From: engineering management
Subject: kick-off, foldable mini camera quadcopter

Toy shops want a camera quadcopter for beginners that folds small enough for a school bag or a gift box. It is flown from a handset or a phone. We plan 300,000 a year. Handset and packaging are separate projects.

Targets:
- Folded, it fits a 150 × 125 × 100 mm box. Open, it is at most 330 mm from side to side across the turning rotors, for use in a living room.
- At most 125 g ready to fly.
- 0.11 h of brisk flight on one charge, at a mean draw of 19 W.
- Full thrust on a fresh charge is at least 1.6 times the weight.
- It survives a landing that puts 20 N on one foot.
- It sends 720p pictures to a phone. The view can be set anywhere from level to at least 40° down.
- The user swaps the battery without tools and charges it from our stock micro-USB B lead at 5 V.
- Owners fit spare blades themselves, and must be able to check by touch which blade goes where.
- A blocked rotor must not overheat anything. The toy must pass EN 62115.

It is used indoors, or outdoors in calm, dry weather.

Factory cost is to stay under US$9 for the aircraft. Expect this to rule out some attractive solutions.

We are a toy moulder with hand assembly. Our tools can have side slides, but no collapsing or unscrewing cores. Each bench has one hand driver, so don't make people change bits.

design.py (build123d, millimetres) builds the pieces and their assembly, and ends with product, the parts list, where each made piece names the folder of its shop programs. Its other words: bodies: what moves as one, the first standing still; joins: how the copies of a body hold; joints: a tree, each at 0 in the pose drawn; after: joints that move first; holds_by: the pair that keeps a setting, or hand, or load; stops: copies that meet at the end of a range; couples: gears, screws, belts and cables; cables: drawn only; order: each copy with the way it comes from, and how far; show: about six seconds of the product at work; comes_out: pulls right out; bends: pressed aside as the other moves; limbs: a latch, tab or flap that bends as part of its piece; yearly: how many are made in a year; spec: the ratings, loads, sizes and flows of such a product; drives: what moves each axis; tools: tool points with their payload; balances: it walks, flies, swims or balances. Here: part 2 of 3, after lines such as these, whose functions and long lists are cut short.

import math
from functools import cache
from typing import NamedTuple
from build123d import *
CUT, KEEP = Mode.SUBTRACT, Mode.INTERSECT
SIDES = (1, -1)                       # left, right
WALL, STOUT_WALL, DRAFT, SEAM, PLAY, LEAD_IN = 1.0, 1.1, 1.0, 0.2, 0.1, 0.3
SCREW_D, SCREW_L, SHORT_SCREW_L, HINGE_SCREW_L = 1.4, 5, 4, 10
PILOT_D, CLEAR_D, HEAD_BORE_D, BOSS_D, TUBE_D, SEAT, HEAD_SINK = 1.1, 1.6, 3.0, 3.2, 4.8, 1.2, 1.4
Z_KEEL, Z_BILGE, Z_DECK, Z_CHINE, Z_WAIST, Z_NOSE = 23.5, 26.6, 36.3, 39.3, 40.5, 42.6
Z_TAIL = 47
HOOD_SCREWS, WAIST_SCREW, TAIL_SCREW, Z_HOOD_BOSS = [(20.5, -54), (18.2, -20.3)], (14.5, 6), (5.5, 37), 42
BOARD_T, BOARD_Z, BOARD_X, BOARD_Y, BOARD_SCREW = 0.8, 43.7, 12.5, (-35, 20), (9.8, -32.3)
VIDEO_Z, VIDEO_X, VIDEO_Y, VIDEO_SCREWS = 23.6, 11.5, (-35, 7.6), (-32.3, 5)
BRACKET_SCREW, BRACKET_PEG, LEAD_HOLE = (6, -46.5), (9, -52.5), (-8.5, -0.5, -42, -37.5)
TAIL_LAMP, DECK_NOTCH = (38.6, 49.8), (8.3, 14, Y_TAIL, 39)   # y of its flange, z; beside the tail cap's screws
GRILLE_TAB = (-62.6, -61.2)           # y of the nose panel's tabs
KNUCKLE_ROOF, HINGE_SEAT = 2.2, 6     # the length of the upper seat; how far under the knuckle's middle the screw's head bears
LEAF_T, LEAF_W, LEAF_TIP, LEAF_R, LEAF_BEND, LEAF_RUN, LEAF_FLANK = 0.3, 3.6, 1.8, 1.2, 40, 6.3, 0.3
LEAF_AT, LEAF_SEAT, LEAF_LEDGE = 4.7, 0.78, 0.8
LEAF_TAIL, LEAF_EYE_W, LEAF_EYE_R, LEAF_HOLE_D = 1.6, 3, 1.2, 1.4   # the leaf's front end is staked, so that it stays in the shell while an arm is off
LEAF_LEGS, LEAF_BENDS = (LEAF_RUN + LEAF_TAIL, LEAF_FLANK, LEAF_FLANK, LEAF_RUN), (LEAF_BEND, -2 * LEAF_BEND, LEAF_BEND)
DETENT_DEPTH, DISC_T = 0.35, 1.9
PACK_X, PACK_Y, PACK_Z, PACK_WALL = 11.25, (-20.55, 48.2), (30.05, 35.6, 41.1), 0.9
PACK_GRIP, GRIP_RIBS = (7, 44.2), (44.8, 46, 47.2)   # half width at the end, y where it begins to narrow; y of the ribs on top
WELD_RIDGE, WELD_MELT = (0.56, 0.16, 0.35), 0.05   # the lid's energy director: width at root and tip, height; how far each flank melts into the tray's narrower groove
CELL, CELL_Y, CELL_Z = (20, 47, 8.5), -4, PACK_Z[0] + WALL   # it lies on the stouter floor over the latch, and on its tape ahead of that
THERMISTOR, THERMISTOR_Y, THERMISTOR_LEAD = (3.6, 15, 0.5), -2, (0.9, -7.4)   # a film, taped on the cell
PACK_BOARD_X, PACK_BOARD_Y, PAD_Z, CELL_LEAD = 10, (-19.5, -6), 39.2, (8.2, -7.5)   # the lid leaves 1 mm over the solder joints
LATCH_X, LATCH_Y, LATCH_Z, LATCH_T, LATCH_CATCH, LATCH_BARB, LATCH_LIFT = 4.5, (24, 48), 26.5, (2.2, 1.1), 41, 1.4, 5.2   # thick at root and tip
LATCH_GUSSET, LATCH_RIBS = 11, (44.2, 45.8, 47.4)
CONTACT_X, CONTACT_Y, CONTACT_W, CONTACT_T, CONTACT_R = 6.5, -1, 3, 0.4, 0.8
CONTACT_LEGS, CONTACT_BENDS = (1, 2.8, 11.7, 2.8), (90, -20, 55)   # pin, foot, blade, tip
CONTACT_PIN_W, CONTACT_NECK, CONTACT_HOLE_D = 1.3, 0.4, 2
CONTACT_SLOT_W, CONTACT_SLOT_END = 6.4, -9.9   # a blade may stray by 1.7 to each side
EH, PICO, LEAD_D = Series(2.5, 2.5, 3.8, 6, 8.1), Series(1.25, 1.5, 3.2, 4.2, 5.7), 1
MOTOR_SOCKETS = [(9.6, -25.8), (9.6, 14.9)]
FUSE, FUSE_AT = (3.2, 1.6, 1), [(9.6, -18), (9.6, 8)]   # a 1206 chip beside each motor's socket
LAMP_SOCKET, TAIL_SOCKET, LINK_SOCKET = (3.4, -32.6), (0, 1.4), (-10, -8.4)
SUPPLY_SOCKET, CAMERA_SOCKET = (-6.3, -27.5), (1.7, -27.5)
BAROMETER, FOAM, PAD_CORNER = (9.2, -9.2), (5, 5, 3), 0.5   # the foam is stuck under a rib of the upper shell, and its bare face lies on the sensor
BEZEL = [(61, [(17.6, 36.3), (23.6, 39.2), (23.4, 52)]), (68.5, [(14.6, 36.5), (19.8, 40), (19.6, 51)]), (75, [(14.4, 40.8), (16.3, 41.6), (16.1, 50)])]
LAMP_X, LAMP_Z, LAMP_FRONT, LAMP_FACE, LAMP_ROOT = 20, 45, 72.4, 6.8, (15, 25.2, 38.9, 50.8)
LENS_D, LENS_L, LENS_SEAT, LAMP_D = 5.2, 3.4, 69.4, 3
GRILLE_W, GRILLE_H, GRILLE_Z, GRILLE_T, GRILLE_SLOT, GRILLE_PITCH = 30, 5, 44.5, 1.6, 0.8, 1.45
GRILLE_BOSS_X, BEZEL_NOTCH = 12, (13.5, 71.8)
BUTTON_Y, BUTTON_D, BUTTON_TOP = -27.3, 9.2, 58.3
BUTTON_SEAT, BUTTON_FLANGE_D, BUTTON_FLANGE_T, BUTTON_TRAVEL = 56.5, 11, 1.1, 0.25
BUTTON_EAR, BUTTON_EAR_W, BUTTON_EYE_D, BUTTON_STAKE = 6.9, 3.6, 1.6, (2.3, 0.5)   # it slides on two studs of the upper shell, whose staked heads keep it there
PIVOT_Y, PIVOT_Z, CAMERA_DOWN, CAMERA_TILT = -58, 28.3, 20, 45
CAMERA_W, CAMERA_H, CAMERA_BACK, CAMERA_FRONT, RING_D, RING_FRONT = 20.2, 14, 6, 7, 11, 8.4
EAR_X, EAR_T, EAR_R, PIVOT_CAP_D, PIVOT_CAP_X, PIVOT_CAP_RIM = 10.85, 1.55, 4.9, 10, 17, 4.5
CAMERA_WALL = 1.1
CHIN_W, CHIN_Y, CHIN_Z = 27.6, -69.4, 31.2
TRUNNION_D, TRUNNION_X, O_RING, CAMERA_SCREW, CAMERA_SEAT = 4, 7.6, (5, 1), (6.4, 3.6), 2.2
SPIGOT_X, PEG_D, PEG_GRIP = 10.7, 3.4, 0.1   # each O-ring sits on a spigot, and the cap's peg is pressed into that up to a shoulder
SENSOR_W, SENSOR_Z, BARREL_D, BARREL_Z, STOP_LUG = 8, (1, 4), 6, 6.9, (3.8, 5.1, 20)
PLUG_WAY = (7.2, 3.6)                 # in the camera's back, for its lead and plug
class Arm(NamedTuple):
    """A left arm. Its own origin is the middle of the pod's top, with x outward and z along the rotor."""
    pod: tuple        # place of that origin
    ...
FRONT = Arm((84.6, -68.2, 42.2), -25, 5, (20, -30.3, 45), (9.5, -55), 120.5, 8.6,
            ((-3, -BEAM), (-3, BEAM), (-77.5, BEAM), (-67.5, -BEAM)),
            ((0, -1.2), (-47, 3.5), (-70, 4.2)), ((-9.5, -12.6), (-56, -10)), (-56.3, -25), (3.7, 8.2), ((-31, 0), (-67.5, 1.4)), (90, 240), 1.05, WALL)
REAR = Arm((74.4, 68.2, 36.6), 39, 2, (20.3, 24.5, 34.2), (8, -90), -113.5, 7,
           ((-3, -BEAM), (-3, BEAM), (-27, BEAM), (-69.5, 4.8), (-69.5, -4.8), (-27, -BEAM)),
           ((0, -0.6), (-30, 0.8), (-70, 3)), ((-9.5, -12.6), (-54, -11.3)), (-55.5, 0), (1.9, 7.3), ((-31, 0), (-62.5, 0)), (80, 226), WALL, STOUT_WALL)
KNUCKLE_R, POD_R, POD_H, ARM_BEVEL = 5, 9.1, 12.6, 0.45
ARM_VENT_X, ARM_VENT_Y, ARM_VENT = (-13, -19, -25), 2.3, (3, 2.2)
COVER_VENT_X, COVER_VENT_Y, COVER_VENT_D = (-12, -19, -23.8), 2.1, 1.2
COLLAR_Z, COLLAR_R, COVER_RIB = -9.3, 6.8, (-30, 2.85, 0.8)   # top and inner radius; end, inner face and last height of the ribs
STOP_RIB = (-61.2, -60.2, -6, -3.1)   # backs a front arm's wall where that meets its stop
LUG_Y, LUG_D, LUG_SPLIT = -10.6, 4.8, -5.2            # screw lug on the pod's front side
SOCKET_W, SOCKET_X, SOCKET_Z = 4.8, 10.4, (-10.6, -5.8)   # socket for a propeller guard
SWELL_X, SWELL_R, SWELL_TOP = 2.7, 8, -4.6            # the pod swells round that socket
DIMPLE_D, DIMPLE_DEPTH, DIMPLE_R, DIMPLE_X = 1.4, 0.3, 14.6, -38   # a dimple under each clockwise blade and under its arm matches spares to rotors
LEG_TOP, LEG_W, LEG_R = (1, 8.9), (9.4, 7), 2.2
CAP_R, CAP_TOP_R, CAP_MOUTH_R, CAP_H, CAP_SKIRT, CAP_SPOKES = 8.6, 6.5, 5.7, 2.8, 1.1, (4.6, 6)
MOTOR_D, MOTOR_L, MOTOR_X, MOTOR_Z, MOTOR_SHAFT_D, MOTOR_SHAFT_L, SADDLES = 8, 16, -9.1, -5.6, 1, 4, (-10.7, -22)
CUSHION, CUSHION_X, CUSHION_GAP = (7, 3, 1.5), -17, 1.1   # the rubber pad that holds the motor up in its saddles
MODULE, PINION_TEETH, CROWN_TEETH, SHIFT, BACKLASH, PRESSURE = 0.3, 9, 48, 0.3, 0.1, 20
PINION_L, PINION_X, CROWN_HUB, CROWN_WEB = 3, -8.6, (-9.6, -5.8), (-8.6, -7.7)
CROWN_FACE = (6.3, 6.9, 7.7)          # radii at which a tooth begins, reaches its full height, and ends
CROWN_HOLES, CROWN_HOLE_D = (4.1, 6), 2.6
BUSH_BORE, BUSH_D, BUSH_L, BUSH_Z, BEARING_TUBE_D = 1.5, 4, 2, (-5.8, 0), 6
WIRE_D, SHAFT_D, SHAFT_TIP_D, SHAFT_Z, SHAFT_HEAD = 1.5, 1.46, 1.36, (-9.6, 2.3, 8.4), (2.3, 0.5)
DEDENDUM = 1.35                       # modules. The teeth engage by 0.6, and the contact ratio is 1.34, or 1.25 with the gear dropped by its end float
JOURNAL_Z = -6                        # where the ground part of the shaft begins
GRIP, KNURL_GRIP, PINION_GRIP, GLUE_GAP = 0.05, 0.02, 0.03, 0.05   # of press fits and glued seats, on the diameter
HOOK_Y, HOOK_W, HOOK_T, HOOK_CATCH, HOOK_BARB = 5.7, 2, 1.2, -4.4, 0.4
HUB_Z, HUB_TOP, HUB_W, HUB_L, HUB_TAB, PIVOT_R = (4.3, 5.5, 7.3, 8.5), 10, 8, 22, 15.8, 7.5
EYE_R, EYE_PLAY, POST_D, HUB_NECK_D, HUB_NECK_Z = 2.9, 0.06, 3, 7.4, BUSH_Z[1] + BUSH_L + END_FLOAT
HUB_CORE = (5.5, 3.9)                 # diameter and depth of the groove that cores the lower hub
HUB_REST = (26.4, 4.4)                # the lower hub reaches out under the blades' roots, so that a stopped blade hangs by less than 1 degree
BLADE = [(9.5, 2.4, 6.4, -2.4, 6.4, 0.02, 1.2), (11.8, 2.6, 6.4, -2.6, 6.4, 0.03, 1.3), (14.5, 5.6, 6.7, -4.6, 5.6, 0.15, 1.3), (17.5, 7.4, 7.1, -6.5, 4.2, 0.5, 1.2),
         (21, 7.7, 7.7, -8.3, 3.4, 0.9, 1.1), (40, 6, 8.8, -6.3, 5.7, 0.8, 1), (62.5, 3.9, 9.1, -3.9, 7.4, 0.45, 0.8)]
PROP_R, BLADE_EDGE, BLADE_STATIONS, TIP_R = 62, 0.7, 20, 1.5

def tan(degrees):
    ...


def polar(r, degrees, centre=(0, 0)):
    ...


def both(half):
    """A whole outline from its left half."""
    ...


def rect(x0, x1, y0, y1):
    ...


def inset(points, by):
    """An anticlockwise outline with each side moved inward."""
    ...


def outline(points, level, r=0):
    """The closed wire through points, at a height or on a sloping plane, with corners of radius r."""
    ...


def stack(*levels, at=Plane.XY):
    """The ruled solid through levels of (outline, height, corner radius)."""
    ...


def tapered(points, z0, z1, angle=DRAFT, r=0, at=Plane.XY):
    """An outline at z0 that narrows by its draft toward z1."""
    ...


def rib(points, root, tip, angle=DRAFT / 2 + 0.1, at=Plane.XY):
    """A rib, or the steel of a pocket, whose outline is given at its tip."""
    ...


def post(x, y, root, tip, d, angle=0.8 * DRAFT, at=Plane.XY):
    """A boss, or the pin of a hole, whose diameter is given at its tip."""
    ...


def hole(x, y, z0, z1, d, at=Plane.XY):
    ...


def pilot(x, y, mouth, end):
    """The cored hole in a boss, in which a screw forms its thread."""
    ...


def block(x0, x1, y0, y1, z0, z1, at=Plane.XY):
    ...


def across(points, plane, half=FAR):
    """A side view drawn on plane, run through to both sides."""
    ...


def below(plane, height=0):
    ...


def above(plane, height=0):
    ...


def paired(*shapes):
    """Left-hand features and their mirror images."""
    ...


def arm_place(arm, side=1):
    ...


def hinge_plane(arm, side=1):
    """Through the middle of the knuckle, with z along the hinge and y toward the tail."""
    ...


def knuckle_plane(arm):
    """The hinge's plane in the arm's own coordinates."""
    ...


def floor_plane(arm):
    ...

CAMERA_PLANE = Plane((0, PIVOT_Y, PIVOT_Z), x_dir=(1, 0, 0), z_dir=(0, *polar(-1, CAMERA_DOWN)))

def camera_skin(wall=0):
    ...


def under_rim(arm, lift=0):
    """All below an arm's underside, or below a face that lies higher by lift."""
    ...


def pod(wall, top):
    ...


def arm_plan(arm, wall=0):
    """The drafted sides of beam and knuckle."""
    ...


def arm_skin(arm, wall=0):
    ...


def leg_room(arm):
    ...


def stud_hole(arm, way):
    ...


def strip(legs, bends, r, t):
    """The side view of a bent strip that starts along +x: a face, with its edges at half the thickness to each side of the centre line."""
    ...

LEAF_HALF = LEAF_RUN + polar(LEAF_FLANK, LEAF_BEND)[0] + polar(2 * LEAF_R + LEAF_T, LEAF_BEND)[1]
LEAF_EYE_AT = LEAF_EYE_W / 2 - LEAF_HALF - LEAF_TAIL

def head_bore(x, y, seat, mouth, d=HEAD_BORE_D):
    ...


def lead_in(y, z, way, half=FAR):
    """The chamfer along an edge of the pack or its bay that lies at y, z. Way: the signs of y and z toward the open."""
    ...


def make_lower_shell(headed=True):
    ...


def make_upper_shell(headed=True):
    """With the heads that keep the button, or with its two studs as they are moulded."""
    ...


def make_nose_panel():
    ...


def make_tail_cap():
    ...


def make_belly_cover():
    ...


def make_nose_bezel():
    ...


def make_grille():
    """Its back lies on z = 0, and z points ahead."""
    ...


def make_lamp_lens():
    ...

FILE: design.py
@cache
def make_power_button():
    """Its origin is the middle of its flange's upper face. It hangs in the upper shell, and its stem stands on the switch."""
    foot = BOARD_Z + BOARD_T + 1.5 - BUTTON_SEAT
    top = Plane((0, 0, BUTTON_TOP - BUTTON_SEAT), x_dir=(1, 0, 0), z_dir=(0, -tan(3.3), 1))
    with BuildPart() as button:
        with BuildSketch():
            Circle(BUTTON_FLANGE_D / 2)
            SlotCenterToCenter(2 * BUTTON_EAR, BUTTON_EAR_W, rotation=90)
            with GridLocations(1, 2 * BUTTON_EAR, 1, 2):
                Circle(BUTTON_EYE_D / 2, mode=CUT)
        extrude(amount=-BUTTON_FLANGE_T)
        with BuildSketch():
            Circle(BUTTON_D / 2)
        extrude(amount=3, taper=1.5)
        add(above(top), mode=CUT)
        # Cored from below, and with a cross stem down to the switch
        add(post(0, 0, -BUTTON_FLANGE_T - 0.1, 0.6, BUTTON_D - 2.2, 2), mode=CUT)
        add([rib(rect(-1.4, 1.4, -0.45, 0.45), 0.8, foot), rib(rect(-0.45, 0.45, -1.4, 1.4), 0.8, foot)])
        with BuildSketch(top.offset(-0.2)):
            Circle(3)
            Circle(2.3, mode=CUT)
            with Locations((0, 2.5)):
                Rectangle(2.4, 2, mode=CUT)
                SlotOverall(3, 0.7, rotation=90)
        extrude(amount=1, dir=(0, 0, 1), mode=CUT)
    return button.part


@cache
def make_detent_leaf():
    """It runs along x and lies on z = 0. It tapers toward its ends, for an even stress."""
    with BuildPart() as leaf:
        section = Plane.XZ.offset(-LEAF_W / 2) * Pos(-LEAF_HALF - LEAF_TAIL, LEAF_T / 2) * strip(LEAF_LEGS, LEAF_BENDS, LEAF_R, LEAF_T)
        extrude(section, amount=LEAF_W, dir=(0, -1, 0))
        with BuildSketch():
            edge = [(LEAF_HALF, LEAF_TIP / 2), (LEAF_HALF - LEAF_RUN, LEAF_W / 2), (LEAF_RUN - LEAF_HALF, LEAF_W / 2), (-LEAF_HALF - LEAF_TAIL, LEAF_EYE_W / 2)]
            Polygon(*edge, *((x, -y) for x, y in reversed(edge)), align=None)
            fillet(vertices().group_by(Axis.X)[0], LEAF_EYE_R)
            with Locations((LEAF_EYE_AT, 0)):
                Circle(LEAF_HOLE_D / 2, mode=CUT)
        extrude(amount=2, both=True, mode=KEEP)
    return leaf.part


# ---------------------------------------------------------------- arms

def rim_z(arm, x):
    (x0, z0), (x1, z1) = arm.rim
    return z0 + (z1 - z0) * (x - x0) / (x1 - x0)


def cover_seats(arm):
    """The faces that the heads of the cover's screws bear on: behind the motor, and beside the knuckle."""
    beam, neck = arm.screws
    under_neck = knuckle_plane(arm).offset(-arm.neck / 2).intersect(Axis((*neck, 0), (0, 0, 1)))
    return [(*beam, rim_z(arm, beam[0]) + HEAD_SINK), (*neck, under_neck.Z + HEAD_SINK)]


def groove_angles(arm):
    """Where the detent's two grooves lie about the hinge, with the arm open."""
    return 180, 180 - arm.fold


def knuckle_disc(arm, grow=0):
    """The cover's disc that carries the grooves, and on which the knuckle's wall stands; grown, its room in the arm."""
    plane = knuckle_plane(arm)
    with BuildPart() as disc:
        add(post(plane.origin.X, plane.origin.Y, -15, 0, 2 * (KNUCKLE_R - 0.08 + grow), DRAFT))
        add(below(plane, DISC_T - arm.neck / 2), mode=KEEP)
    return disc.part


def lead_notch(arm):
    knuckle = knuckle_plane(arm).origin
    centre = (knuckle.X, knuckle.Y)
    first, last = arm.notch
    return rib([polar(1, (first + last) / 2, centre), *(polar(8, angle, centre) for angle in (first, (first + last) / 2, last))], -16, knuckle.Z + 1.2)


def knuckle_roof(arm):
    """Thickens the knuckle's upper wall into a seat for the post."""
    plane = knuckle_plane(arm)
    with BuildPart() as roof_seat:
        add(post(plane.origin.X, plane.origin.Y, 6, plane.origin.Z, 2 * KNUCKLE_R - WALL - 0.4))
        add(above(plane, arm.neck / 2 - KNUCKLE_ROOF), mode=KEEP)
        add([lead_notch(arm), stud_hole(arm, -1)], mode=CUT)
    return roof_seat.part


def arm_notches(arm):
    """Open toward the cover: for its lug, for its sill and the guard socket, for the leads and for its disc."""
    return [rib(rect(-1.85, 1.85, -30, 1.6 - POD_R), -16, LUG_SPLIT), rib(rect(POD_R - 0.15, 14, -SOCKET_W / 2, SOCKET_W / 2), -16, SOCKET_Z[1]),
            rib(rect(7, 13, -SOCKET_W / 2 + 0.02, SOCKET_W / 2 - 0.02), -16, SOCKET_Z[0] + PLAY), lead_notch(arm), knuckle_disc(arm, SEAM)]


def lug_pilot():
    return pilot(0, LUG_Y, LUG_SPLIT - 0.1, -1.3)


@cache
def arm_body(arm):
    beam, neck = cover_seats(arm)
    with BuildPart() as fittings:
        add([rib(rect(x - WALL / 2, x + WALL / 2, -6, 6), 6, MOTOR_Z + 0.5) for x in SADDLES])
        add(rib(rect(MOTOR_X + 0.05, MOTOR_X + 0.05 + WALL, -6, 6), 6, MOTOR_Z + 2.4))
        add(hole(0, MOTOR_Z, MOTOR_X - MOTOR_L, MOTOR_X, MOTOR_D, Plane.YZ), mode=CUT)
        add([knuckle_roof(arm), *(post(x, y, 6, z + SEAT, BOSS_D) for x, y, z in (beam, neck))])
        add(rib(rect(neck[0], neck[0] + 5, neck[1] - WALL / 2, neck[1] + WALL / 2), 6, neck[2] + SEAT + 0.3))
        add([rib(rect(-HOOK_W / 2, HOOK_W / 2, s * (HOOK_Y - 1.2), s * (HOOK_Y - PLAY)), 0, HOOK_CATCH) for s in SIDES])
        if arm is FRONT:
            add(rib(rect(*STOP_RIB), 6, -POD_H) - under_rim(arm, arm.floor + SEAM))
        add(arm_skin(arm, WALL / 2), mode=KEEP)
    with BuildPart() as body:
        add(arm_skin(arm))
        add([post(0, LUG_Y, LUG_SPLIT, -0.4, BOSS_D - 0.2), rib(rect(-1.2, 1.2, LUG_Y, 0.6 - POD_R), LUG_SPLIT, -0.45)])
        add([post(SWELL_X, 0, -POD_H - 1, SWELL_TOP - 0.6, 2 * SWELL_R - 0.2, DRAFT), post(SWELL_X, 0, SWELL_TOP - 0.6, SWELL_TOP, 2 * SWELL_R - 1.4, 45)])
        add([arm_skin(arm, arm.wall), under_rim(arm), *arm_notches(arm), stud_hole(arm, -1)], mode=CUT)
        add(fittings.part)
        # Bearing tube, with a seat for a bush in each end
        add([post(0, 0, -WALL / 2, BUSH_Z[0] + 0.2, BEARING_TUBE_D), post(0, 0, -WALL / 2, BUSH_Z[1] + BUSH_L - 0.2, BEARING_TUBE_D)])
        add([hole(0, 0, BUSH_Z[0], BUSH_Z[0] + BUSH_L, BUSH_D - GRIP), hole(0, 0, BUSH_Z[1], BUSH_Z[1] + BUSH_L, BUSH_D - GRIP), post(0, 0, -6, 2, 2.6, DRAFT)], mode=CUT)
        add([post(0, 0, BUSH_Z[0], BUSH_Z[0] + 0.5, BUSH_D - GRIP, 30), post(0, 0, BUSH_L, BUSH_L - 0.5, BUSH_D - GRIP, 30)], mode=CUT)
        add([pilot(x, y, z + SEAT - 0.1, z + depth) for (x, y, z), depth in ((beam, SCREW_L + 2), (neck, SHORT_SCREW_L + 0.55))], mode=CUT)
        add(lug_pilot(), mode=CUT)
        with BuildSketch(Plane.XY.offset(-1.6)):
            with Locations(*((x, s * ARM_VENT_Y) for x in ARM_VENT_X for s in SIDES)):
                SlotOverall(*ARM_VENT)
            with Locations(*((0, s * (HOOK_Y + 0.85)) for s in SIDES)):
                Rectangle(HOOK_W + 0.4, 1.8)
        extrude(amount=5, mode=CUT)
    return body.part


def cover_bores(arm):
    return [head_bore(0, LUG_Y, LUG_SPLIT - 1.6, -14, 2.8), *(head_bore(*seat, -14) for seat in cover_seats(arm))]


def grooves(arm):
    plane, r = knuckle_plane(arm), LEAF_R + LEAF_T
    rays = [Plane(plane.from_local_coords((0, 0, DETENT_DEPTH - r - arm.neck / 2)), z_dir=plane.from_local_coords(polar(1, angle)) - plane.origin) for angle in groove_angles(arm)]
    return [hole(0, 0, 1, 7, 2 * r, ray) for ray in rays]


def cover_collar(arm):
    """A collar that stands in the pod under the gear, and two ribs back to the screw: they carry a knock on the leg."""
    end, inner, last = COVER_RIB
    with BuildPart() as collar:
        add([arm_plan(arm, arm.wall + PLAY), pod(arm.wall + PLAY, 0)])
        add(across([(end - 0.3, -20), (20, -20), (20, COLLAR_Z), (-POD_R, COLLAR_Z), (end, rim_z(arm, end) + arm.floor + last)], Plane.XZ), mode=KEEP)
        add([post(0, 0, 0, -POD_H - 4, 2 * COLLAR_R - 0.1), rib(rect(end - 1, -COLLAR_R - WALL, -inner, inner), 0, -POD_H - 4)], mode=CUT)
    return collar.part


@cache
def arm_cover(arm):
    foot = rect(*arm.leg, -LEG_W[1] / 2, LEG_W[1] / 2)
    floor, end = floor_plane(arm), MOTOR_X - MOTOR_L
    with BuildPart() as cover:
        add([arm_plan(arm, arm.wall + PLAY), pod(arm.wall + PLAY, 0)])
        add(under_rim(arm, arm.floor), mode=KEEP)
        add([knuckle_disc(arm), cover_collar(arm)])
        # The motor pad's land, the motor's end stop, screw bosses, the pod's lug and the socket's sill
        add(rib(rect(CUSHION_X - CUSHION[0] / 2, CUSHION_X + CUSHION[0] / 2, -1.4, 1.4), -13, MOTOR_Z - MOTOR_D / 2 - CUSHION_GAP))
        add(rib(rect(end - 1.35, end - 0.15, -1.2, 1.2), -13, MOTOR_Z - 2))
        add([post(x, y, -13, z + SEAT, TUBE_D) for x, y, z in cover_seats(arm)])
        add([post(0, LUG_Y, -13, LUG_SPLIT, LUG_D), rib(rect(-1.7, 1.7, LUG_Y, 1 - POD_R), -13, LUG_SPLIT - 0.05), rib(rect(-1.6, 1.6, LUG_Y, -COLLAR_R - 0.4), -13, COLLAR_Z)])
        add(rib(rect(7.3, SOCKET_X, PLAY - SOCKET_W / 2, SOCKET_W / 2 - PLAY), -13, SOCKET_Z[0]))
        add(under_rim(arm), mode=CUT)
        add(stack((inset(foot, 0.6), floor, LEG_R - 0.6), (foot, floor.offset(0.7), LEG_R), (rect(*LEG_TOP, -LEG_W[0] / 2, LEG_W[0] / 2), -POD_H, LEG_R + 1)))
        add([leg_room(arm), stud_hole(arm, 1), *grooves(arm), *cover_bores(arm)], mode=CUT)
        add([hole(0, LUG_Y, -14, 0, CLEAR_D), *(hole(*at, -14, 0, CLEAR_D) for at in arm.screws)], mode=CUT)
        with BuildSketch(Plane.XY.offset(-14)):
            with Locations(*((x, s * COVER_VENT_Y) for x in COVER_VENT_X for s in SIDES)):
                Circle(COVER_VENT_D / 2)
        extrude(amount=4, mode=CUT)
    return cover.part


def cover_dimple(arm):
    return post(DIMPLE_X, 0, -14, rim_z(arm, DIMPLE_X) + DIMPLE_DEPTH, DIMPLE_D, 3)


def dimpled(piece, dimple):
    with BuildPart() as marked:
        add(piece)
        add(dimple, mode=CUT)
    return marked.part


def right_hand(left):
    with BuildPart() as right:
        add(left.mirror(Plane.XZ))
    return right.part


def make_front_left_arm():
    return arm_body(FRONT)


def make_front_right_arm():
    return right_hand(arm_body(FRONT))


def make_rear_left_arm():
    return arm_body(REAR)


def make_rear_right_arm():
    return right_hand(arm_body(REAR))


def make_front_left_cover():
    return dimpled(arm_cover(FRONT), cover_dimple(FRONT))


def make_front_right_cover():
    return right_hand(arm_cover(FRONT))


def make_rear_left_cover():
    return arm_cover(REAR)


def make_rear_right_cover():
    return right_hand(dimpled(arm_cover(REAR), cover_dimple(REAR)))


def hook_windows():
    return [block(-HOOK_W / 2 - 0.2, HOOK_W / 2 + 0.2, s * (HOOK_Y - 1.1), s * HOOK_Y, HOOK_CATCH - PLAY, 5) for s in SIDES]


@cache
def make_pod_cap():
    tube, catch = BEARING_TUBE_D / 2 + 0.12, HOOK_CATCH - PLAY
    with BuildPart() as cap:
        with BuildSketch(Plane.XZ):
            Polygon((tube, 0), (CAP_R, 0), (CAP_R - 0.02, CAP_SKIRT), (CAP_TOP_R, CAP_H), (CAP_MOUTH_R, CAP_H), (CAP_MOUTH_R - 0.1, CAP_SKIRT), (tube, CAP_SKIRT), align=None)
        revolve(axis=Axis.Z)
        with BuildSketch(Plane.XY.offset(CAP_SKIRT)):
            with PolarLocations(*CAP_SPOKES):
                Rectangle(2.8, 1.1)
        extrude(amount=0.7)
        add(hook_windows(), mode=CUT)
        with BuildSketch(Plane.YZ):
            Polygon((HOOK_Y, 0), (HOOK_Y, catch), (HOOK_Y - HOOK_BARB, catch), (HOOK_Y - HOOK_BARB, catch - 0.3), (HOOK_Y + 0.2, catch - 1.4),
                (HOOK_Y + HOOK_T - 0.1, catch - 1.4), (HOOK_Y + HOOK_T, 0), align=None)
            mirror(about=Plane.YZ)
        extrude(amount=HOOK_W / 2, both=True)
    return cap.part


# ---------------------------------------------------------------- drive and propeller

def involute(angle):
    return math.tan(angle) - angle


def pinion_half_tooth(r):
    """Half the angle that a pinion tooth takes at radius r, without backlash."""
    pressure, pitch = math.radians(PRESSURE), MODULE * PINION_TEETH / 2
    here = math.acos(min(1, pitch * math.cos(pressure) / r))
    return (math.pi / 2 + 2 * SHIFT * math.tan(pressure)) / PINION_TEETH + involute(pressure) - involute(here)


@cache
def make_pinion():
    pitch = MODULE * PINION_TEETH / 2
    root, base, tip = pitch + MODULE * (SHIFT - DEDENDUM), pitch * math.cos(math.radians(PRESSURE)), pitch + MODULE * (SHIFT + 1)
    half = lambda r: math.degrees(pinion_half_tooth(r))
    with BuildPart() as pinion:
        with BuildSketch():
            with BuildLine():
                for k in range(PINION_TEETH):
                    at, step = 360 * k / PINION_TEETH, 360 / PINION_TEETH
                    for s in SIDES:
                        Line(polar(root, at + s * half(base)), polar(base, at + s * half(base)))
                        ThreePointArc(*(polar(r, at + s * half(r)) for r in (base, (base + tip) / 2, tip)))
                    Line(polar(tip, at - half(tip)), polar(tip, at + half(tip)))
                    Line(polar(root, at + half(base)), polar(root, at + step - half(base)))
            make_face()
            Circle((MOTOR_SHAFT_D - PINION_GRIP) / 2, mode=CUT)
        extrude(amount=PINION_L)
        add(post(0, 0, -0.1, LEAD_IN, MOTOR_SHAFT_D - PINION_GRIP, 25), mode=CUT)
    return pinion.part


def crown_tooth(r, bottom, top):
    """A crown tooth's section at radius r: the rack that meshes with the pinion where both move alike."""
    rolling = r * PINION_TEETH / CROWN_TEETH
    slope = math.tan(math.acos(MODULE * PINION_TEETH / 2 * math.cos(math.radians(PRESSURE)) / rolling))
    half = math.pi * r / CROWN_TEETH - rolling * pinion_half_tooth(rolling) - BACKLASH / 2
    width = lambda z: half - (z - MOTOR_Z + rolling) * slope
    return Plane.YZ * outline([(-width(bottom), bottom), (width(bottom), bottom), (width(top), top), (-width(top), top)], r)


@cache
def make_crown_gear():
    """In the arm's heights."""
    line = MOTOR_Z - MODULE * (PINION_TEETH / 2 + SHIFT)
    root, tip = line - DEDENDUM * MODULE, line + MODULE
    (inner, full, outer), (low, high), (hub0, hub1) = CROWN_FACE, CROWN_WEB, CROWN_HUB
    bore = (WIRE_D - KNURL_GRIP) / 2
    with BuildPart() as gear:
        with BuildSketch(Plane.XZ):
            Polygon((bore, hub0 + LEAD_IN), (bore + 0.15, hub0), (1.8, hub0), (1.85, low), (outer + 0.05, low), (outer + 0.05, root), (inner - 0.1, root),
                (inner - 0.2, high), (1.85, high), (1.8, hub1), (bore, hub1), align=None)
        revolve(axis=Axis.Z)
        with BuildSketch(Plane.XY.offset(low)):
            with PolarLocations(*CROWN_HOLES):
                Circle(CROWN_HOLE_D / 2)
        extrude(amount=high - low, mode=CUT)
        with PolarLocations(0, CROWN_TEETH, 180 / CROWN_TEETH):
            # Inside the pinion's base circle the tooth runs down to the rim as a buttress
            toe = Plane.YZ * outline([(-0.18, root - 0.02), (0.18, root - 0.02), (0.12, root + 0.15), (-0.12, root + 0.15)], inner)
            add(Solid.make_loft([toe, *(crown_tooth(r, root - 0.02, tip) for r in (full, outer))], ruled=True))
    return gear.part


@cache
def make_rotor_shaft():
    """In the arm's heights. It is knurled under the gear and under the hub."""
    (low, step, top), (head_d, head_h) = SHAFT_Z, SHAFT_HEAD
    with BuildPart() as shaft:
        with BuildSketch(Plane.XZ):
            Polygon((0, low - head_h), (head_d / 2, low - head_h), (head_d / 2, low), (WIRE_D / 2, low), (WIRE_D / 2, JOURNAL_Z), (SHAFT_D / 2, JOURNAL_Z),
                    (SHAFT_D / 2, step - 0.15), (SHAFT_TIP_D / 2, step), (SHAFT_TIP_D / 2, top - 0.3), (SHAFT_TIP_D / 2 - 0.15, top), (0, top), align=None)
        revolve(axis=Axis.Z)
    return shaft.part


def hub_core():
    return post(0, 0, HUB_Z[2] + 1, HUB_Z[2] - HUB_CORE[1], HUB_CORE[0])


@cache
def make_lower_hub():
    low, plate, high, _ = HUB_Z
    with BuildPart() as hub:
        with BuildSketch(Plane.XY.offset(low)):
            SlotOverall(HUB_L, HUB_W)
            SlotOverall(*HUB_REST)
        extrude(amount=plate - low)
        # The middle block stops the blades
        with BuildSketch(Plane.XY.offset(plate)):
            Rectangle(2 * (PIVOT_R - EYE_R - 0.05), HUB_W)
            with GridLocations(2 * PIVOT_R, 1, 2, 1):
                Circle(EYE_R + 0.2, mode=CUT)
                Circle(POST_D / 2)
        extrude(amount=high - plate)
        add([post(0, 0, low, HUB_NECK_Z + 0.2, HUB_NECK_D, 2), hole(0, 0, HUB_NECK_Z, low, 3.6)])
        add(hub_core() - post(0, 0, low - 1, high + 1, 3.3), mode=CUT)
        bore = SHAFT_TIP_D - KNURL_GRIP
        add([hole(0, 0, 0, 10, bore), post(0, 0, HUB_NECK_Z - 0.1, HUB_NECK_Z + LEAD_IN, bore, 30), *paired(hole(PIVOT_R, 0, 0, 10, PILOT_D))], mode=CUT)
    return hub.part


@cache
def make_upper_hub():
    *_, low, plate = HUB_Z
    with BuildPart() as hub:
        with BuildSketch(Plane.XY.offset(low)):
            Polygon(*both([(HUB_L / 2 + 1.3, -HUB_W / 2), (HUB_TAB + 0.6, 0), (HUB_L / 2 + 1.3, HUB_W / 2)]), align=None)
            fillet(vertices(), 2)
        extrude(amount=plate - low)
        chamfer(edges().group_by(Axis.Z)[-1], 0.3)
        # A hollow in each tab
        add(paired(rib([(HUB_L / 2 - 1, -2.6), (HUB_L / 2 + 1, -2.6), (HUB_TAB - 1.7, -0.5), (HUB_TAB - 1.7, 0.5), (HUB_L / 2 + 1, 2.6), (HUB_L / 2 - 1, 2.6)], HUB_TOP, plate - 0.15, 10)), mode=CUT)
        with BuildSketch(Plane.XY.offset(plate - 0.4)):
            SlotOverall(HUB_L, HUB_W - 0.1)
            SlotOverall(HUB_L - 2.2, HUB_W - 2.3, mode=CUT)
            Circle(2.2)
            Rectangle(2 * PIVOT_R - 4.6, 1.1)
            with GridLocations(2 * PIVOT_R - 4.6, 1, 2, 1):
                Rectangle(1.1, HUB_W - 1)
        extrude(amount=HUB_TOP - plate + 0.4)
        add([hole(0, 0, 0, 12, SHAFT_TIP_D + PLAY), hole(0, 0, plate, 12, 2.2), *paired(hole(PIVOT_R, 0, 0, 12, CLEAR_D))], mode=CUT)
    return hub.part


def blade_rows():
    """Sections at even steps along the blade, a little smoothed."""
    def row(r):
        a, b = next((pair for pair in zip(BLADE, BLADE[1:]) if r <= pair[1][0]), BLADE[-2:])
        return [u + (v - u) * (r - a[0]) / (b[0] - a[0]) for u, v in zip(a, b)]
    first, last = BLADE[0][0], BLADE[-1][0]
    radii = [first + (last - first) * k / (BLADE_STATIONS - 1) for k in range(BLADE_STATIONS)]
    return [[sum(values) / 3 for values in zip(row(r - 0.6), row(r), row(r + 0.6))] for r in radii]


def blade_line(row, hand, share=0):
    """Leading edge, middle and trailing edge of a section, on its upper (share 1) or lower face, or between them."""
    r, y0, z0, y1, z1, camber, thick = row
    heights = (z0 + share * BLADE_EDGE / 2, (z0 + z1) / 2 + camber + share * thick / 2, z1 + share * BLADE_EDGE / 2)
    return [Vector(r - PIVOT_R, hand * y, z) for y, z in zip((y0, (y0 + y1) / 2, y1), heights)]


@cache
def blade(hand):
    """About its pivot, in the arm's heights. Hand 1 turns anticlockwise seen from above."""
    sections = []
    for row in blade_rows():
        top, under = blade_line(row, hand, 1), blade_line(row, hand, -1)[::-1]
        sections.append(Wire([Edge.make_spline(top, parameters=[0, 1, 2]), Edge.make_line(top[2], under[0]), Edge.make_spline(under, parameters=[0, 1, 2]),
            Edge.make_line(under[2], top[0])]))
    tip, half = PROP_R - PIVOT_R - 0.2, BLADE[-1][1]
    with BuildPart() as part:
        add(Solid.make_loft(sections))
        add(stack(*(([(-20, -25), (tip - 12, -half - 6), (tip - 2.5, -half - 0.8), (tip, 0.8 - half), (tip, half - 0.8), (tip - 2.5, half + 0.8), (tip - 12, half + 6),
            (-20, 25)], z, TIP_R) for z in (0, 10))), mode=KEEP)
        with BuildSketch(Plane.XY.offset(HUB_Z[1] + EYE_PLAY)):
            with Locations((1.5, 0)):
                SlotCenterToCenter(3, 2 * EYE_R)
        extrude(amount=HUB_Z[2] - HUB_Z[1] - 2 * EYE_PLAY)
        add([hole(0, 0, 0, 10, POST_D + 2 * PLAY), post(0, 0, HUB_Z[1], HUB_Z[1] + LEAD_IN, POST_D + 2 * PLAY, 35)], mode=CUT)
    return part.part


def make_blade_a():
    return blade(1)


def blade_dimple():
    return post(DIMPLE_R - PIVOT_R, 0, HUB_Z[0], HUB_Z[1] + DIMPLE_DEPTH + 0.2, DIMPLE_D, 3)


def make_blade_b():
    return right_hand(dimpled(blade(1), blade_dimple()))


# ---------------------------------------------------------------- camera: its origin is the pivot, and z the line of sight

def sector(r0, r1, a0, a1, flare=0, middle=False):
    return [polar(r0, a0), polar(r1, a0), polar(r1, a1), polar(r0 + flare, a1), *[polar(r0, (a0 + a1) / 2)] * middle]

def trunnion_sockets():
    return paired(hole(0, 0, TRUNNION_X - 0.5, EAR_X + 1, PEG_D - PEG_GRIP, Plane.YZ))


def barrel_room():
    return post(0, 0, 0, BARREL_Z + 0.05, BARREL_D + 0.2)


def camera_half(way):
    """The shell ahead of the pivot (way 1) or behind it, with half a spigot and socket on each side."""
    with BuildPart() as fittings:
        add([post(s * CAMERA_SCREW[0], s * CAMERA_SCREW[1], way * 9, 0, BOSS_D if way > 0 else TUBE_D) for s in SIDES])
        add(paired(rib(rect(TRUNNION_X, 11, -3, 3), way * 9, 0)))
        if way > 0:
            add(rib(inset(rect(-SENSOR_W / 2, SENSOR_W / 2, -SENSOR_W / 2, SENSOR_W / 2), -CAMERA_WALL - 0.05), 9, SENSOR_Z[1] - 1.5))
        else:
            add([post(s * 2.8, -s * 3, -9, SENSOR_Z[0], 1.8) for s in SIDES])
        add(camera_skin(WALL / 2), mode=KEEP)
    with BuildPart() as half:
        add([camera_skin(), *paired(hole(0, 0, CAMERA_W / 2 - 0.5, SPIGOT_X, O_RING[0] + GRIP, Plane.YZ))])
        add([camera_skin(CAMERA_WALL), (below if way > 0 else above)(Plane.XY)], mode=CUT)
        add(fittings.part)
        add(trunnion_sockets(), mode=CUT)
    return half.part


@cache
def make_camera_front():
    r = RING_D / 2
    with BuildPart() as front:
        add(camera_half(1))
        with BuildSketch(Plane.XZ):
            Polygon((2, CAMERA_FRONT - 0.5), (r, CAMERA_FRONT - 0.5), (r - 0.05, RING_FRONT - 0.3), (r - 0.3, RING_FRONT), (r - 0.8, RING_FRONT),
                (r - 1.05, RING_FRONT - 0.35), (r - 1.3, RING_FRONT),
                    (r - 1.9, RING_FRONT), (r - 2.4, RING_FRONT - 0.5), (2.4, RING_FRONT - 0.5), (2, RING_FRONT - 0.8), align=None)
        revolve(axis=Axis.Z)
        add([rib(inset(rect(-SENSOR_W / 2, SENSOR_W / 2, -SENSOR_W / 2, SENSOR_W / 2), -0.05), 0, SENSOR_Z[1]), barrel_room(), hole(0, 0, 0, 9, 4.1)], mode=CUT)
        add([pilot(s * CAMERA_SCREW[0], s * CAMERA_SCREW[1], -0.1, 4) for s in SIDES], mode=CUT)
    return front.part


def camera_bores():
    return [head_bore(s * CAMERA_SCREW[0], s * CAMERA_SCREW[1], -CAMERA_SEAT, -8, 2.9) for s in SIDES]


@cache
def make_camera_back():
    r0, r1, angle = STOP_LUG
    with BuildPart() as back:
        add(camera_half(-1))
        # The lugs that end the tilt
        add(paired(Solid.extrude(Face(Plane.YZ * outline(sector(r0, r1, 180, 180 + angle, 0.25), CAMERA_W / 2 - 0.5)), (EAR_X + WALL - CAMERA_W / 2 + 0.4, 0, 0))))
        add(block(-PLUG_WAY[0] / 2, PLUG_WAY[0] / 2, -PLUG_WAY[1] / 2, PLUG_WAY[1] / 2, -8, -3), mode=CUT)
        add([*camera_bores(), *(hole(s * CAMERA_SCREW[0], s * CAMERA_SCREW[1], -8, 1, CLEAR_D) for s in SIDES)], mode=CUT)
    return back.part


def ear_hole(side, reach=EAR_X + 2):
    return hole(0, 0, side * (EAR_X - 0.5), side * reach, TRUNNION_D + 2 * PLAY, Plane.YZ)


@cache
def make_camera_bracket():
    """Its origin is the pivot, and its axes are the aircraft's."""
    top, chin, x, wall = Z_DECK - PIVOT_Z, CHIN_Y - PIVOT_Y, CHIN_W / 2, CAMERA_WALL
    screw, peg = [(px, py - PIVOT_Y) for px, py in (BRACKET_SCREW, BRACKET_PEG)]
    r0, r1, angle = STOP_LUG
    with BuildPart() as ear:
        add([hole(0, 0, EAR_X - 1, EAR_X + 2, 2 * EAR_R, Plane.YZ), across([(-EAR_R, 0), (EAR_R, 0), (EAR_R + 0.3, top), (-EAR_R - 0.3, top)], Plane.YZ)])
        add(tapered(rect(EAR_X - 0.08, EAR_X + EAR_T, -9, 9), top, -EAR_R - 1, 0.55), mode=KEEP)
        # A lead-in for the O-ring
        add(across([(EAR_X - 0.2, 1.7 - EAR_R), (EAR_X - 0.2, -EAR_R - 0.2), (EAR_X + 0.5, -EAR_R - 0.2)], Plane.XZ), mode=CUT)
    with BuildPart() as bracket:
        add(tapered(rect(-x, x, chin, 0), top, CHIN_Z - PIVOT_Z, r=1))
        add([tapered(rect(wall - x, x - wall, chin + wall, 3), top - WALL, 0, -DRAFT), hole(0, 0, -20, 20, PIVOT_CAP_D + 2.4, Plane.YZ),
            block(-20, 20, -4.5, 3, 0, top - WALL)], mode=CUT)
        add(Solid.extrude(Face(outline(both([(x - 0.1, -3), (x - 0.1, 5.6), (11.5, 6.4), (screw[0] + 2.6, screw[1] + 2.4)]), top)), (0, 0, -WALL)))
        add(block(-CAMERA_W / 2 - 0.2, CAMERA_W / 2 + 0.2, chin + 3.4, 4.2, top - 2, top + 1), mode=CUT)
        add(paired(ear.part, post(*peg, top - 0.5, top + 1, 1.9, 3)))
        add([ear_hole(side) for side in SIDES], mode=CUT)
        add(paired(Solid.extrude(Face(Plane.YZ * outline(sector(r0 - 0.1, 9, 270, 270 + angle + CAMERA_TILT, middle=True), EAR_X - 1)), (3, 0, 0))), mode=CUT)
        add(paired(hole(*screw, 0, 12, CLEAR_D)), mode=CUT)
    return bracket.part


@cache
def make_pivot_cap():
    """Its outer face lies on z = 0, and its stud points to +z."""
    r, rim, tip = PIVOT_CAP_D / 2, PIVOT_CAP_RIM, PIVOT_CAP_X - TRUNNION_X
    stud, peg, shoulder = TRUNNION_D / 2, PEG_D / 2, PIVOT_CAP_X - SPIGOT_X
    with BuildPart() as cap:
        with BuildSketch(Plane.XZ):
            Polygon((0, 0.15), (r - 0.8, 0.15), (r - 0.65, 0), (r - 0.35, 0), (r - 0.06, 0.3), (r, rim), (r - 0.95, rim), (r - 1.05, 1.15), (stud + 0.1, 1.15), (stud, shoulder),
                    (peg, shoulder), (peg, tip - 0.4), (peg - 0.2, tip), (0.85, tip), (0.75, 1.15), (0, 1.15), align=None)
        revolve(axis=Axis.Z)
    return cap.part


# ---------------------------------------------------------------- battery pack

# The grip's slanted walls are stouter than the rest
PACK_PLAN, PACK_ROOM = (both([(PACK_X, PACK_Y[0]), (PACK_X, PACK_GRIP[1] - more), (PACK_GRIP[0] - more, PACK_Y[1])]) for more in (0, 0.3))


def pack_skin(way, wall=0):
    """The tray (way -1) or the lid; with a wall, its room."""
    low, seam, high = PACK_Z
    end = (high if way > 0 else low) - way * wall
    return tapered(inset(PACK_ROOM if wall else PACK_PLAN, wall - 0.01 * bool(wall)), seam - way * bool(wall), end, 0.6, 1.2 - wall)


def latch_gap(side):
    """The room between latch and floor, which a slide forms from each side."""
    (root, tip), (thick, thin) = LATCH_Y, LATCH_T
    end = LATCH_Z + thin - (thick - thin) / (tip - root)
    return rib([(root, LATCH_Z + thick), (tip + 1, end), (tip + 1, PACK_Z[0]), (root, PACK_Z[0])], side * 25, 0, 0.55, Plane.YZ)


def weld_ridge(less=0):
    """Round the lid's rim; less on each flank, the groove in the tray's rim."""
    (root, tip, height), seam = WELD_RIDGE, PACK_Z[1]
    face = lambda by, z: (inset(PACK_PLAN, PACK_WALL / 2 + by), z, 1.2 - PACK_WALL / 2 - by)
    outer, inner = (stack(face(s * (root / 2 - less), seam), face(s * (tip / 2 - less), seam - height)) for s in (-1, 1))
    return outer - inner


@cache
def make_battery_tray():
    low, seam, _ = PACK_Z
    (root, tip), z, inner = LATCH_Y, LATCH_Z, PACK_X - PACK_WALL
    with BuildPart() as tray:
        add(pack_skin(-1))
        add([pack_skin(-1, PACK_WALL) - block(-20, 20, root - 2, 60, low, CELL_Z), weld_ridge(WELD_MELT), lead_in(PACK_Y[0], low, (-1, -1))], mode=CUT)
        # The latch, with its barb and the ribs on its tab
        with BuildSketch(Plane.YZ):
            ribs = [point for y in LATCH_RIBS for point in ((y - 0.6, z), (y - 0.3, z - 0.6), (y + 0.3, z - 0.6), (y + 0.6, z))]
            Polygon((root - 2, low + 0.5), (root - 2, z + 0.6), (root - 1.4, z), (LATCH_CATCH - 3.2, z), (LATCH_CATCH - 0.5, z - LATCH_BARB), (LATCH_CATCH, z - LATCH_BARB),
                    (LATCH_CATCH, z), *ribs, (tip, low - 1), (root + 1, low - 1), (root + 1, low + 0.5), align=None)
        extrude(amount=LATCH_X, both=True)
        add([latch_gap(side) for side in SIDES], mode=CUT)
        # Two gussets lead the latch's root into the floor
        gusset = [(root - LATCH_GUSSET, low + 0.3), (root - LATCH_GUSSET, low), (root - 1.5, z + 0.2), (root - 1.5, low + 0.3)]
        add(paired(Solid.extrude(Face(Plane.YZ * outline(gusset, LATCH_X - 1.2)), (1, 0, 0))))
        # Posts under the board, which also locate the lid, and the wall ahead of the cell
        for y in (PACK_Y[0] + PACK_WALL + 0.15, PACK_BOARD_Y[1] - 1.6):
            add(paired(rib(rect(inner - 1.1, inner - 0.15, y, y + 1.6), low + 0.5, PAD_Z - BOARD_T), block(inner - 0.8, inner + 0.3, y + 0.1, y + 1.5, low + 0.5, low + 3)))
        add(rib(rect(-inner - 0.3, inner + 0.3, CELL_Y - 1.1, CELL_Y - 0.2), low + 0.5, seam - 1.5))
    return tray.part


def usb_window():
    """Round the mouth of the micro-USB B socket, which is reached with the pack drawn out."""
    return rib(rect(-4.1, 4.1, -30, PACK_Y[0] + 2), 30, PAD_Z - BOARD_T + 0.1)


def contact_slots():
    """Their sills lie level with the pads, so that the blades pass clear of the board's cut edge."""
    return paired(rib(rect(CONTACT_X - CONTACT_SLOT_W / 2, CONTACT_X + CONTACT_SLOT_W / 2, -30, CONTACT_SLOT_END), 45, PAD_Z))


@cache
def make_battery_lid():
    low, seam, high = PACK_Z
    with BuildPart() as lid:
        add(pack_skin(1))
        add([pack_skin(1, PACK_WALL), lead_in(PACK_Y[0], high, (-1, 1))], mode=CUT)
        add(weld_ridge())
        # Two ribs reach into the tray behind the cell, and locate the lid
        x, y = PACK_GRIP[0] - 2, PACK_Y[1] - PACK_WALL
        add(paired(rib(rect(x, x + 0.9, CELL_Y + CELL[1] + 0.3, y - 0.2), high - 0.5, low + 2), block(x + 0.1, x + 0.8, y - 0.8, y + 0.3, seam + 1, high - 0.5)))
        # A frame round each slot holds the board down, and two ribs stand behind it
        frame = rect(CONTACT_X - CONTACT_SLOT_W / 2 - PACK_WALL, PACK_X - 0.6, PACK_Y[0] + 0.6, CONTACT_SLOT_END + PACK_WALL)
        add(paired(rib(frame, high - 0.7, PAD_Z + 0.05), rib(rect(8, 9.5, PACK_BOARD_Y[1] + PLAY, PACK_BOARD_Y[1] + 1), high - 0.5, PAD_Z - 1)))
        add([usb_window(), *contact_slots()], mode=CUT)
        add([rib(rect(1 - PACK_GRIP[0], PACK_GRIP[0] - 1, y - 0.2, y + 0.2), high - 0.2, high + 0.4, 15) for y in GRIP_RIBS])
    return lid.part


@cache
def make_battery_contact():
    """Its pin stands on the z axis, and its foot lies under z = 0, toward +x."""
    start = Pos(0, CONTACT_LEGS[0] + CONTACT_R) * Rot(0, 0, -90)
    with BuildPart() as contact:
        extrude(Plane.XZ.offset(-CONTACT_W / 2) * start * strip(CONTACT_LEGS, CONTACT_BENDS, CONTACT_R, CONTACT_T), amount=CONTACT_W, dir=(0, -1, 0))
        add([block(-1, CONTACT_R + CONTACT_T / 2 + CONTACT_NECK, s * CONTACT_PIN_W / 2, s * CONTACT_W, -1, 3) for s in SIDES], mode=CUT)
    return contact.part


# ---------------------------------------------------------------- boards, in the aircraft's x and y

def bare_board(half_width, ends, holes):
    with BuildPart() as board:
        with BuildSketch():
            with Locations((0, sum(ends) / 2)):
                RectangleRounded(2 * half_width, ends[1] - ends[0], 1)
            for d, places in holes.items():
                with Locations(*places):
                    Circle(d / 2, mode=CUT)
        extrude(amount=BOARD_T)
    return board.part


FLIGHT_HOLES, VIDEO_HOLES = [(s * BOARD_SCREW[0], BOARD_SCREW[1]) for s in SIDES], [(0, y) for y in VIDEO_SCREWS]


def make_flight_board():
    return bare_board(BOARD_X, BOARD_Y, {CLEAR_D: FLIGHT_HOLES, CONTACT_HOLE_D: [(s * CONTACT_X, CONTACT_Y) for s in SIDES]})


def make_video_board():
    return bare_board(VIDEO_X, VIDEO_Y, {CLEAR_D: VIDEO_HOLES})


def make_pack_board():
    return bare_board(PACK_BOARD_X, PACK_BOARD_Y, {})


# ---------------------------------------------------------------- die-cut pads

def soft_pad(length, width, thickness):
    with BuildPart() as pad:
        with BuildSketch():
            RectangleRounded(length, width, PAD_CORNER)
        extrude(amount=thickness)
    return pad.part


def make_barometer_foam():
    return soft_pad(*FOAM)


def make_motor_pad():
    return soft_pad(*CUSHION)


# ---------------------------------------------------------------- bought parts

def screw(length):
    with BuildPart() as part:
        with BuildSketch(Plane.XZ):
            Polygon((0, -length), (0.15, -length), (SCREW_D / 2, 1.12 - length), (SCREW_D / 2, 0), (1.33, 0), (1.33, 0.67), (0.95, 1.16), (0, 1.16), align=None)
        revolve(axis=Axis.Z)
        with BuildSketch(Plane.XY.offset(0.55)):
            Rectangle(1.5, 0.35)
            Rectangle(0.35, 1.5)
        extrude(amount=1, mode=CUT)
    return part.part


def make_screw():
    return screw(SCREW_L)


def make_short_screw():
    return screw(SHORT_SCREW_L)


def make_hinge_screw():
    return screw(HINGE_SCREW_L)


def make_motor():
    """Its front face lies on z = 0."""
    with BuildPart() as can:
        Cylinder(MOTOR_D / 2, MOTOR_L, align=(Align.CENTER, Align.CENTER, Align.MAX))
        chamfer(edges().filter_by(GeomType.CIRCLE), 0.3)
        add([hole(0, 0, 2 - MOTOR_L, 1, MOTOR_SHAFT_D + 0.04), hole(0, 0, 4 - MOTOR_L, -2, 6.6)], mode=CUT)
    return can.part


def make_motor_rotor():
    with BuildPart() as rotor:
        add([hole(0, 0, 2.1 - MOTOR_L, MOTOR_SHAFT_L, MOTOR_SHAFT_D), hole(0, 0, 4.1 - MOTOR_L, -2.1, 6.2)])
    return rotor.part


def make_bush():
    with BuildPart() as bush:
        Cylinder(BUSH_D / 2, BUSH_L, align=(Align.CENTER, Align.CENTER, Align.MIN))
        chamfer(edges().filter_by(GeomType.CIRCLE), 0.15)
        Hole(BUSH_BORE / 2)
    return bush.part


def make_lamp():
    with BuildPart() as lamp:
        add([block(-1.5, 1.5, -0.25, 0.25, -4, 0), hole(0, 0, 0, 1, 3.8), hole(0, 0, 1, 3.66, 3)])
        with Locations((0, 0, 3.66)):
            Sphere(1.5, arc_size1=0, align=None)
    return lamp.part


def make_friction_ring():
    with BuildPart() as ring:
        Torus(sum(O_RING) / 2, O_RING[1] / 2)
    return ring.part


def make_camera_module():
    with BuildPart() as module:
        add([block(-SENSOR_W / 2, SENSOR_W / 2, -SENSOR_W / 2, SENSOR_W / 2, *SENSOR_Z), hole(0, 0, SENSOR_Z[1], BARREL_Z, BARREL_D), hole(0, 0, BARREL_Z, BARREL_Z + 0.5, 3.8)])
        with Locations((0, 0, BARREL_Z + 2.2)):
            Sphere(2, mode=CUT)
    return module.part


def make_cell():
    with BuildPart() as cell:
        Box(*CELL, align=(Align.CENTER, Align.MIN, Align.MIN))
        fillet(edges().filter_by(Axis.Y), 1.5)
    return cell.part


def make_thermistor():
    with BuildPart() as film:
        Box(*THERMISTOR, align=(Align.CENTER, Align.MIN, Align.MIN))
    return film.part


def make_switch():
    with BuildPart() as body:
        Box(5.2, 5.2, 1, align=(Align.CENTER, Align.CENTER, Align.MIN))
        add(hole(0, 0, 0.3, 2, 2.06), mode=CUT)
    return body.part


def make_switch_plunger():
    with BuildPart() as plunger:
        add(hole(0, 0, 0.3 + BUTTON_TRAVEL, 1.5, 2))
    return plunger.part


def socket(ways, series=PICO):
    """Its pins run along x, with pin 1 toward -x. Their tails are clipped to 1 mm under the board and are not drawn"""
    half, deep = (ways - 1) * series.pitch / 2 + series.end, series.depth / 2
    with BuildPart() as part:
        add(block(-half, half, -deep, deep, 0, series.height))
        add([block(0.4 - half, half - 0.4, 0.4 - deep, deep - 0.4, 1.4, series.top), block(-0.5, 0.5, 0, deep + 1, 2, series.top)], mode=CUT)
    return part.part


def plug(ways, series=PICO):
    half, deep, top = (ways - 1) * series.pitch / 2 + series.end, series.depth / 2, series.top
    with BuildPart() as part:
        add([block(0.39 - half, half - 0.39, 0.39 - deep, deep - 0.39, 1.4, top), block(-half, half, -deep, deep, top - 0.8, top), block(-0.4, 0.4, 0, deep, 2.2, top)])
    return part.part


def make_motor_fuse():
    with BuildPart() as chip:
        Box(*FUSE, align=(Align.CENTER, Align.CENTER, Align.MIN))
    return chip.part


def make_motor_socket():
    return socket(2, EH)


def make_motor_plug():
    return plug(2, EH)


def make_socket():
    return socket(2)


def make_plug():
    return plug(2)


def make_video_socket():
    return socket(4)


def make_video_plug():
    return plug(4)


# ---------------------------------------------------------------- assembly

class Corner(NamedTuple):
    name: str
    arm: Arm
    side: int
    hand: int         # 1: the rotor turns anticlockwise, seen from above
    angle: float      # of the hub from the arm, as it stands
    stowed: float     # and for folding, with both blades swung inward


# Diagonal rotors turn alike, as flight needs, so the front left blades are of the other hand than the front right
CORNERS = [Corner("front left", FRONT, 1, -1, -80, 90), Corner("front right", FRONT, -1, 1, 45, 90),
           Corner("rear left", REAR, 1, 1, -120, 70), Corner("rear right", REAR, -1, -1, 84, 110)]
PODS = [arm_place(c.arm, c.side) for c in CORNERS]
HUBS = [pod_place * Rot(0, 0, c.angle) for pod_place, c in zip(PODS, CORNERS)]
PIVOTS = [[hub * Rot(0, 0, turn) * Pos(PIVOT_R, 0, 0) for turn in (0, 180)] for hub in HUBS]
MOTORS = [pod_place * Pos(MOTOR_X, 0, MOTOR_Z) * Rot(0, 90, 0) for pod_place in PODS]
LEAVES = [hinge_plane(c.arm, c.side).location * Pos(-c.side * LEAF_AT, 0, -c.arm.neck / 2 - LEAF_SEAT) * Rot(0, 0, 90) for c in CORNERS]
CAMERA = CAMERA_PLANE.location
UP, AHEAD, ASTERN = Rot(180, 0, 0), Rot(90, 0, 0), Rot(-90, 0, 0)
BOARD_TOP, VIDEO_TOP = BOARD_Z + BOARD_T, VIDEO_Z + BOARD_T
LENS_BACK = -LENS_SEAT
LAMPS = [*(Pos(s * LAMP_X, LENS_BACK + 2.9, LAMP_Z) * AHEAD for s in SIDES), Pos(0, *TAIL_LAMP) * ASTERN]
DRIVE_SOCKETS = [Pos(s * x, y, BOARD_TOP) * Rot(0, 0, 90) for x, y in MOTOR_SOCKETS for s in SIDES]
FUSES = [Pos(s * x, y, BOARD_TOP) for x, y in FUSE_AT for s in SIDES]
SOCKETS = [*(Pos(s * LAMP_SOCKET[0], LAMP_SOCKET[1], BOARD_TOP) for s in SIDES), Pos(*TAIL_SOCKET, BOARD_TOP)]
VIDEO_SOCKETS = [Pos(*LINK_SOCKET, BOARD_TOP) * Rot(0, 0, 90), Pos(*SUPPLY_SOCKET, VIDEO_TOP), Pos(*CAMERA_SOCKET, VIDEO_TOP)]
CELL_TOP = CELL_Z + CELL[2]


def from_below(z, *places):
    return [Pos(s * x, y, z) * UP for x, y in places for s in (SIDES if x else (1,))]


def on_cover(k, x, y, z):
    return PODS[k] * Pos(x, CORNERS[k].side * y, z) * UP


SHORT_SCREWS = [*(place * Pos(0, 0, HUB_Z[3]) for pair in PIVOTS for place in pair), *(on_cover(k, *cover_seats(c.arm)[1]) for k, c in enumerate(CORNERS))]
HINGE_SCREWS = [place for arm in (FRONT, REAR) for place in from_below(arm.hinge[2] - HINGE_SEAT, arm.hinge[:2])]
SCREWS = {
    **{c.name: [on_cover(k, 0, LUG_Y, LUG_SPLIT - 1.6), on_cover(k, *cover_seats(c.arm)[0])] for k, c in enumerate(CORNERS)},
    "board": [Pos(*at, BOARD_TOP) for at in FLIGHT_HOLES],
    "tail": from_below(Z_TAIL - WALL, TAIL_SCREW),
    "upper shell": from_below(Z_DECK, WAIST_SCREW),
    "grille": [Pos(s * GRILLE_BOSS_X, GRILLE_TAB[1] + 0.02, GRILLE_Z) * ASTERN for s in SIDES],
    "nose": from_below(Z_HOOD_BOSS - SEAT, *HOOD_SCREWS),
    "camera": [CAMERA * Pos(s * CAMERA_SCREW[0], s * CAMERA_SCREW[1], -CAMERA_SEAT) * UP for s in SIDES],
    "bracket": from_below(Z_DECK - WALL, BRACKET_SCREW),
    "belly": from_below(VIDEO_Z - SEAT, *VIDEO_HOLES),
}

if __name__ == "__main__":
    leaf, cap, bush, motor, motor_rotor, pinion = make_detent_leaf(), make_pod_cap(), make_bush(), make_motor(), make_motor_rotor(), make_pinion()
    gear, shaft, lower_hub, upper_hub, blade_a, blade_b = make_crown_gear(), make_rotor_shaft(), make_lower_hub(), make_upper_hub(), make_blade_a(), make_blade_b()
    lens, lamp, pivot_cap, ring, contact = make_lamp_lens(), make_lamp(), make_pivot_cap(), make_friction_ring(), make_battery_contact()
    long_screw, short_screw, hinge_screw, motor_pad = make_screw(), make_short_screw(), make_hinge_screw(), make_motor_pad()
    socket_2, plug_2, socket_4, plug_4 = make_socket(), make_plug(), make_video_socket(), make_video_plug()
    motor_socket, motor_plug, motor_fuse = make_motor_socket(), make_motor_plug(), make_motor_fuse()
    assembly = Compound(children=[
        Location() * make_lower_shell(),  # Lower shell-1
        Location() * make_upper_shell(),  # Upper shell-1
        Location() * make_nose_panel(),  # Nose panel-1
        Location() * make_tail_cap(),  # Tail cap-1
        Location() * make_belly_cover(),  # Belly cover-1
        Location() * make_nose_bezel(),  # Nose bezel-1
        Pos(0, GRILLE_T - BEZEL[-1][0], GRILLE_Z) * AHEAD * make_grille(),  # Grille-1
        *[Pos(s * LAMP_X, LENS_BACK, LAMP_Z) * AHEAD * lens for s in SIDES],  # Lamp lens
        *[place * lamp for place in LAMPS[:2]],  # Nose lamp
        LAMPS[2] * lamp,  # Tail lamp-1
        Pos(0, BUTTON_Y, BUTTON_SEAT) * make_power_button(),  # Power button-1
        PODS[0] * make_front_left_arm(),  # Front left arm-1
        PODS[1] * make_front_right_arm(),  # Front right arm-1
        PODS[2] * make_rear_left_arm(),  # Rear left arm-1
        PODS[3] * make_rear_right_arm(),  # Rear right arm-1
        PODS[0] * make_front_left_cover(),  # Front left cover-1
        PODS[1] * make_front_right_cover(),  # Front right cover-1
        PODS[2] * make_rear_left_cover(),  # Rear left cover-1
        PODS[3] * make_rear_right_cover(),  # Rear right cover-1
        *[place * leaf for place in LEAVES],  # Detent leaf
        *[place * cap for place in PODS],  # Pod cap
        *[place * Pos(0, 0, z) * bush for place in PODS for z in BUSH_Z],  # Bush
        *[place * motor for place in MOTORS],  # Motor
        *[place * motor_rotor for place in MOTORS],  # Motor rotor
        *[place * Pos(CUSHION_X, 0, MOTOR_Z - MOTOR_D / 2 - CUSHION_GAP) * motor_pad for place in PODS],  # Motor pad
        *[place * Pos(0, 0, PINION_X - MOTOR_X) * pinion for place in MOTORS],  # Pinion
        *[place * gear for place in PODS],  # Crown gear
        *[place * shaft for place in PODS],  # Rotor shaft
        *[place * lower_hub for place in HUBS],  # Lower hub
        *[place * upper_hub for place in HUBS],  # Upper hub
        *[place * blade_a for c, pair in zip(CORNERS, PIVOTS) if c.hand > 0 for place in pair],  # Blade A
        *[place * blade_b for c, pair in zip(CORNERS, PIVOTS) if c.hand < 0 for place in pair],  # Blade B
        *[place * short_screw for place in SHORT_SCREWS],  # Short screw
        Pos(0, PIVOT_Y, PIVOT_Z) * make_camera_bracket(),  # Camera bracket-1
        CAMERA * make_camera_front(),  # Camera front-1
        CAMERA * make_camera_back(),  # Camera back-1
        CAMERA * make_camera_module(),  # Camera module-1
        *[CAMERA * Pos(s * PIVOT_CAP_X, 0, 0) * Rot(0, -s * 90, 0) * pivot_cap for s in SIDES],  # Pivot cap
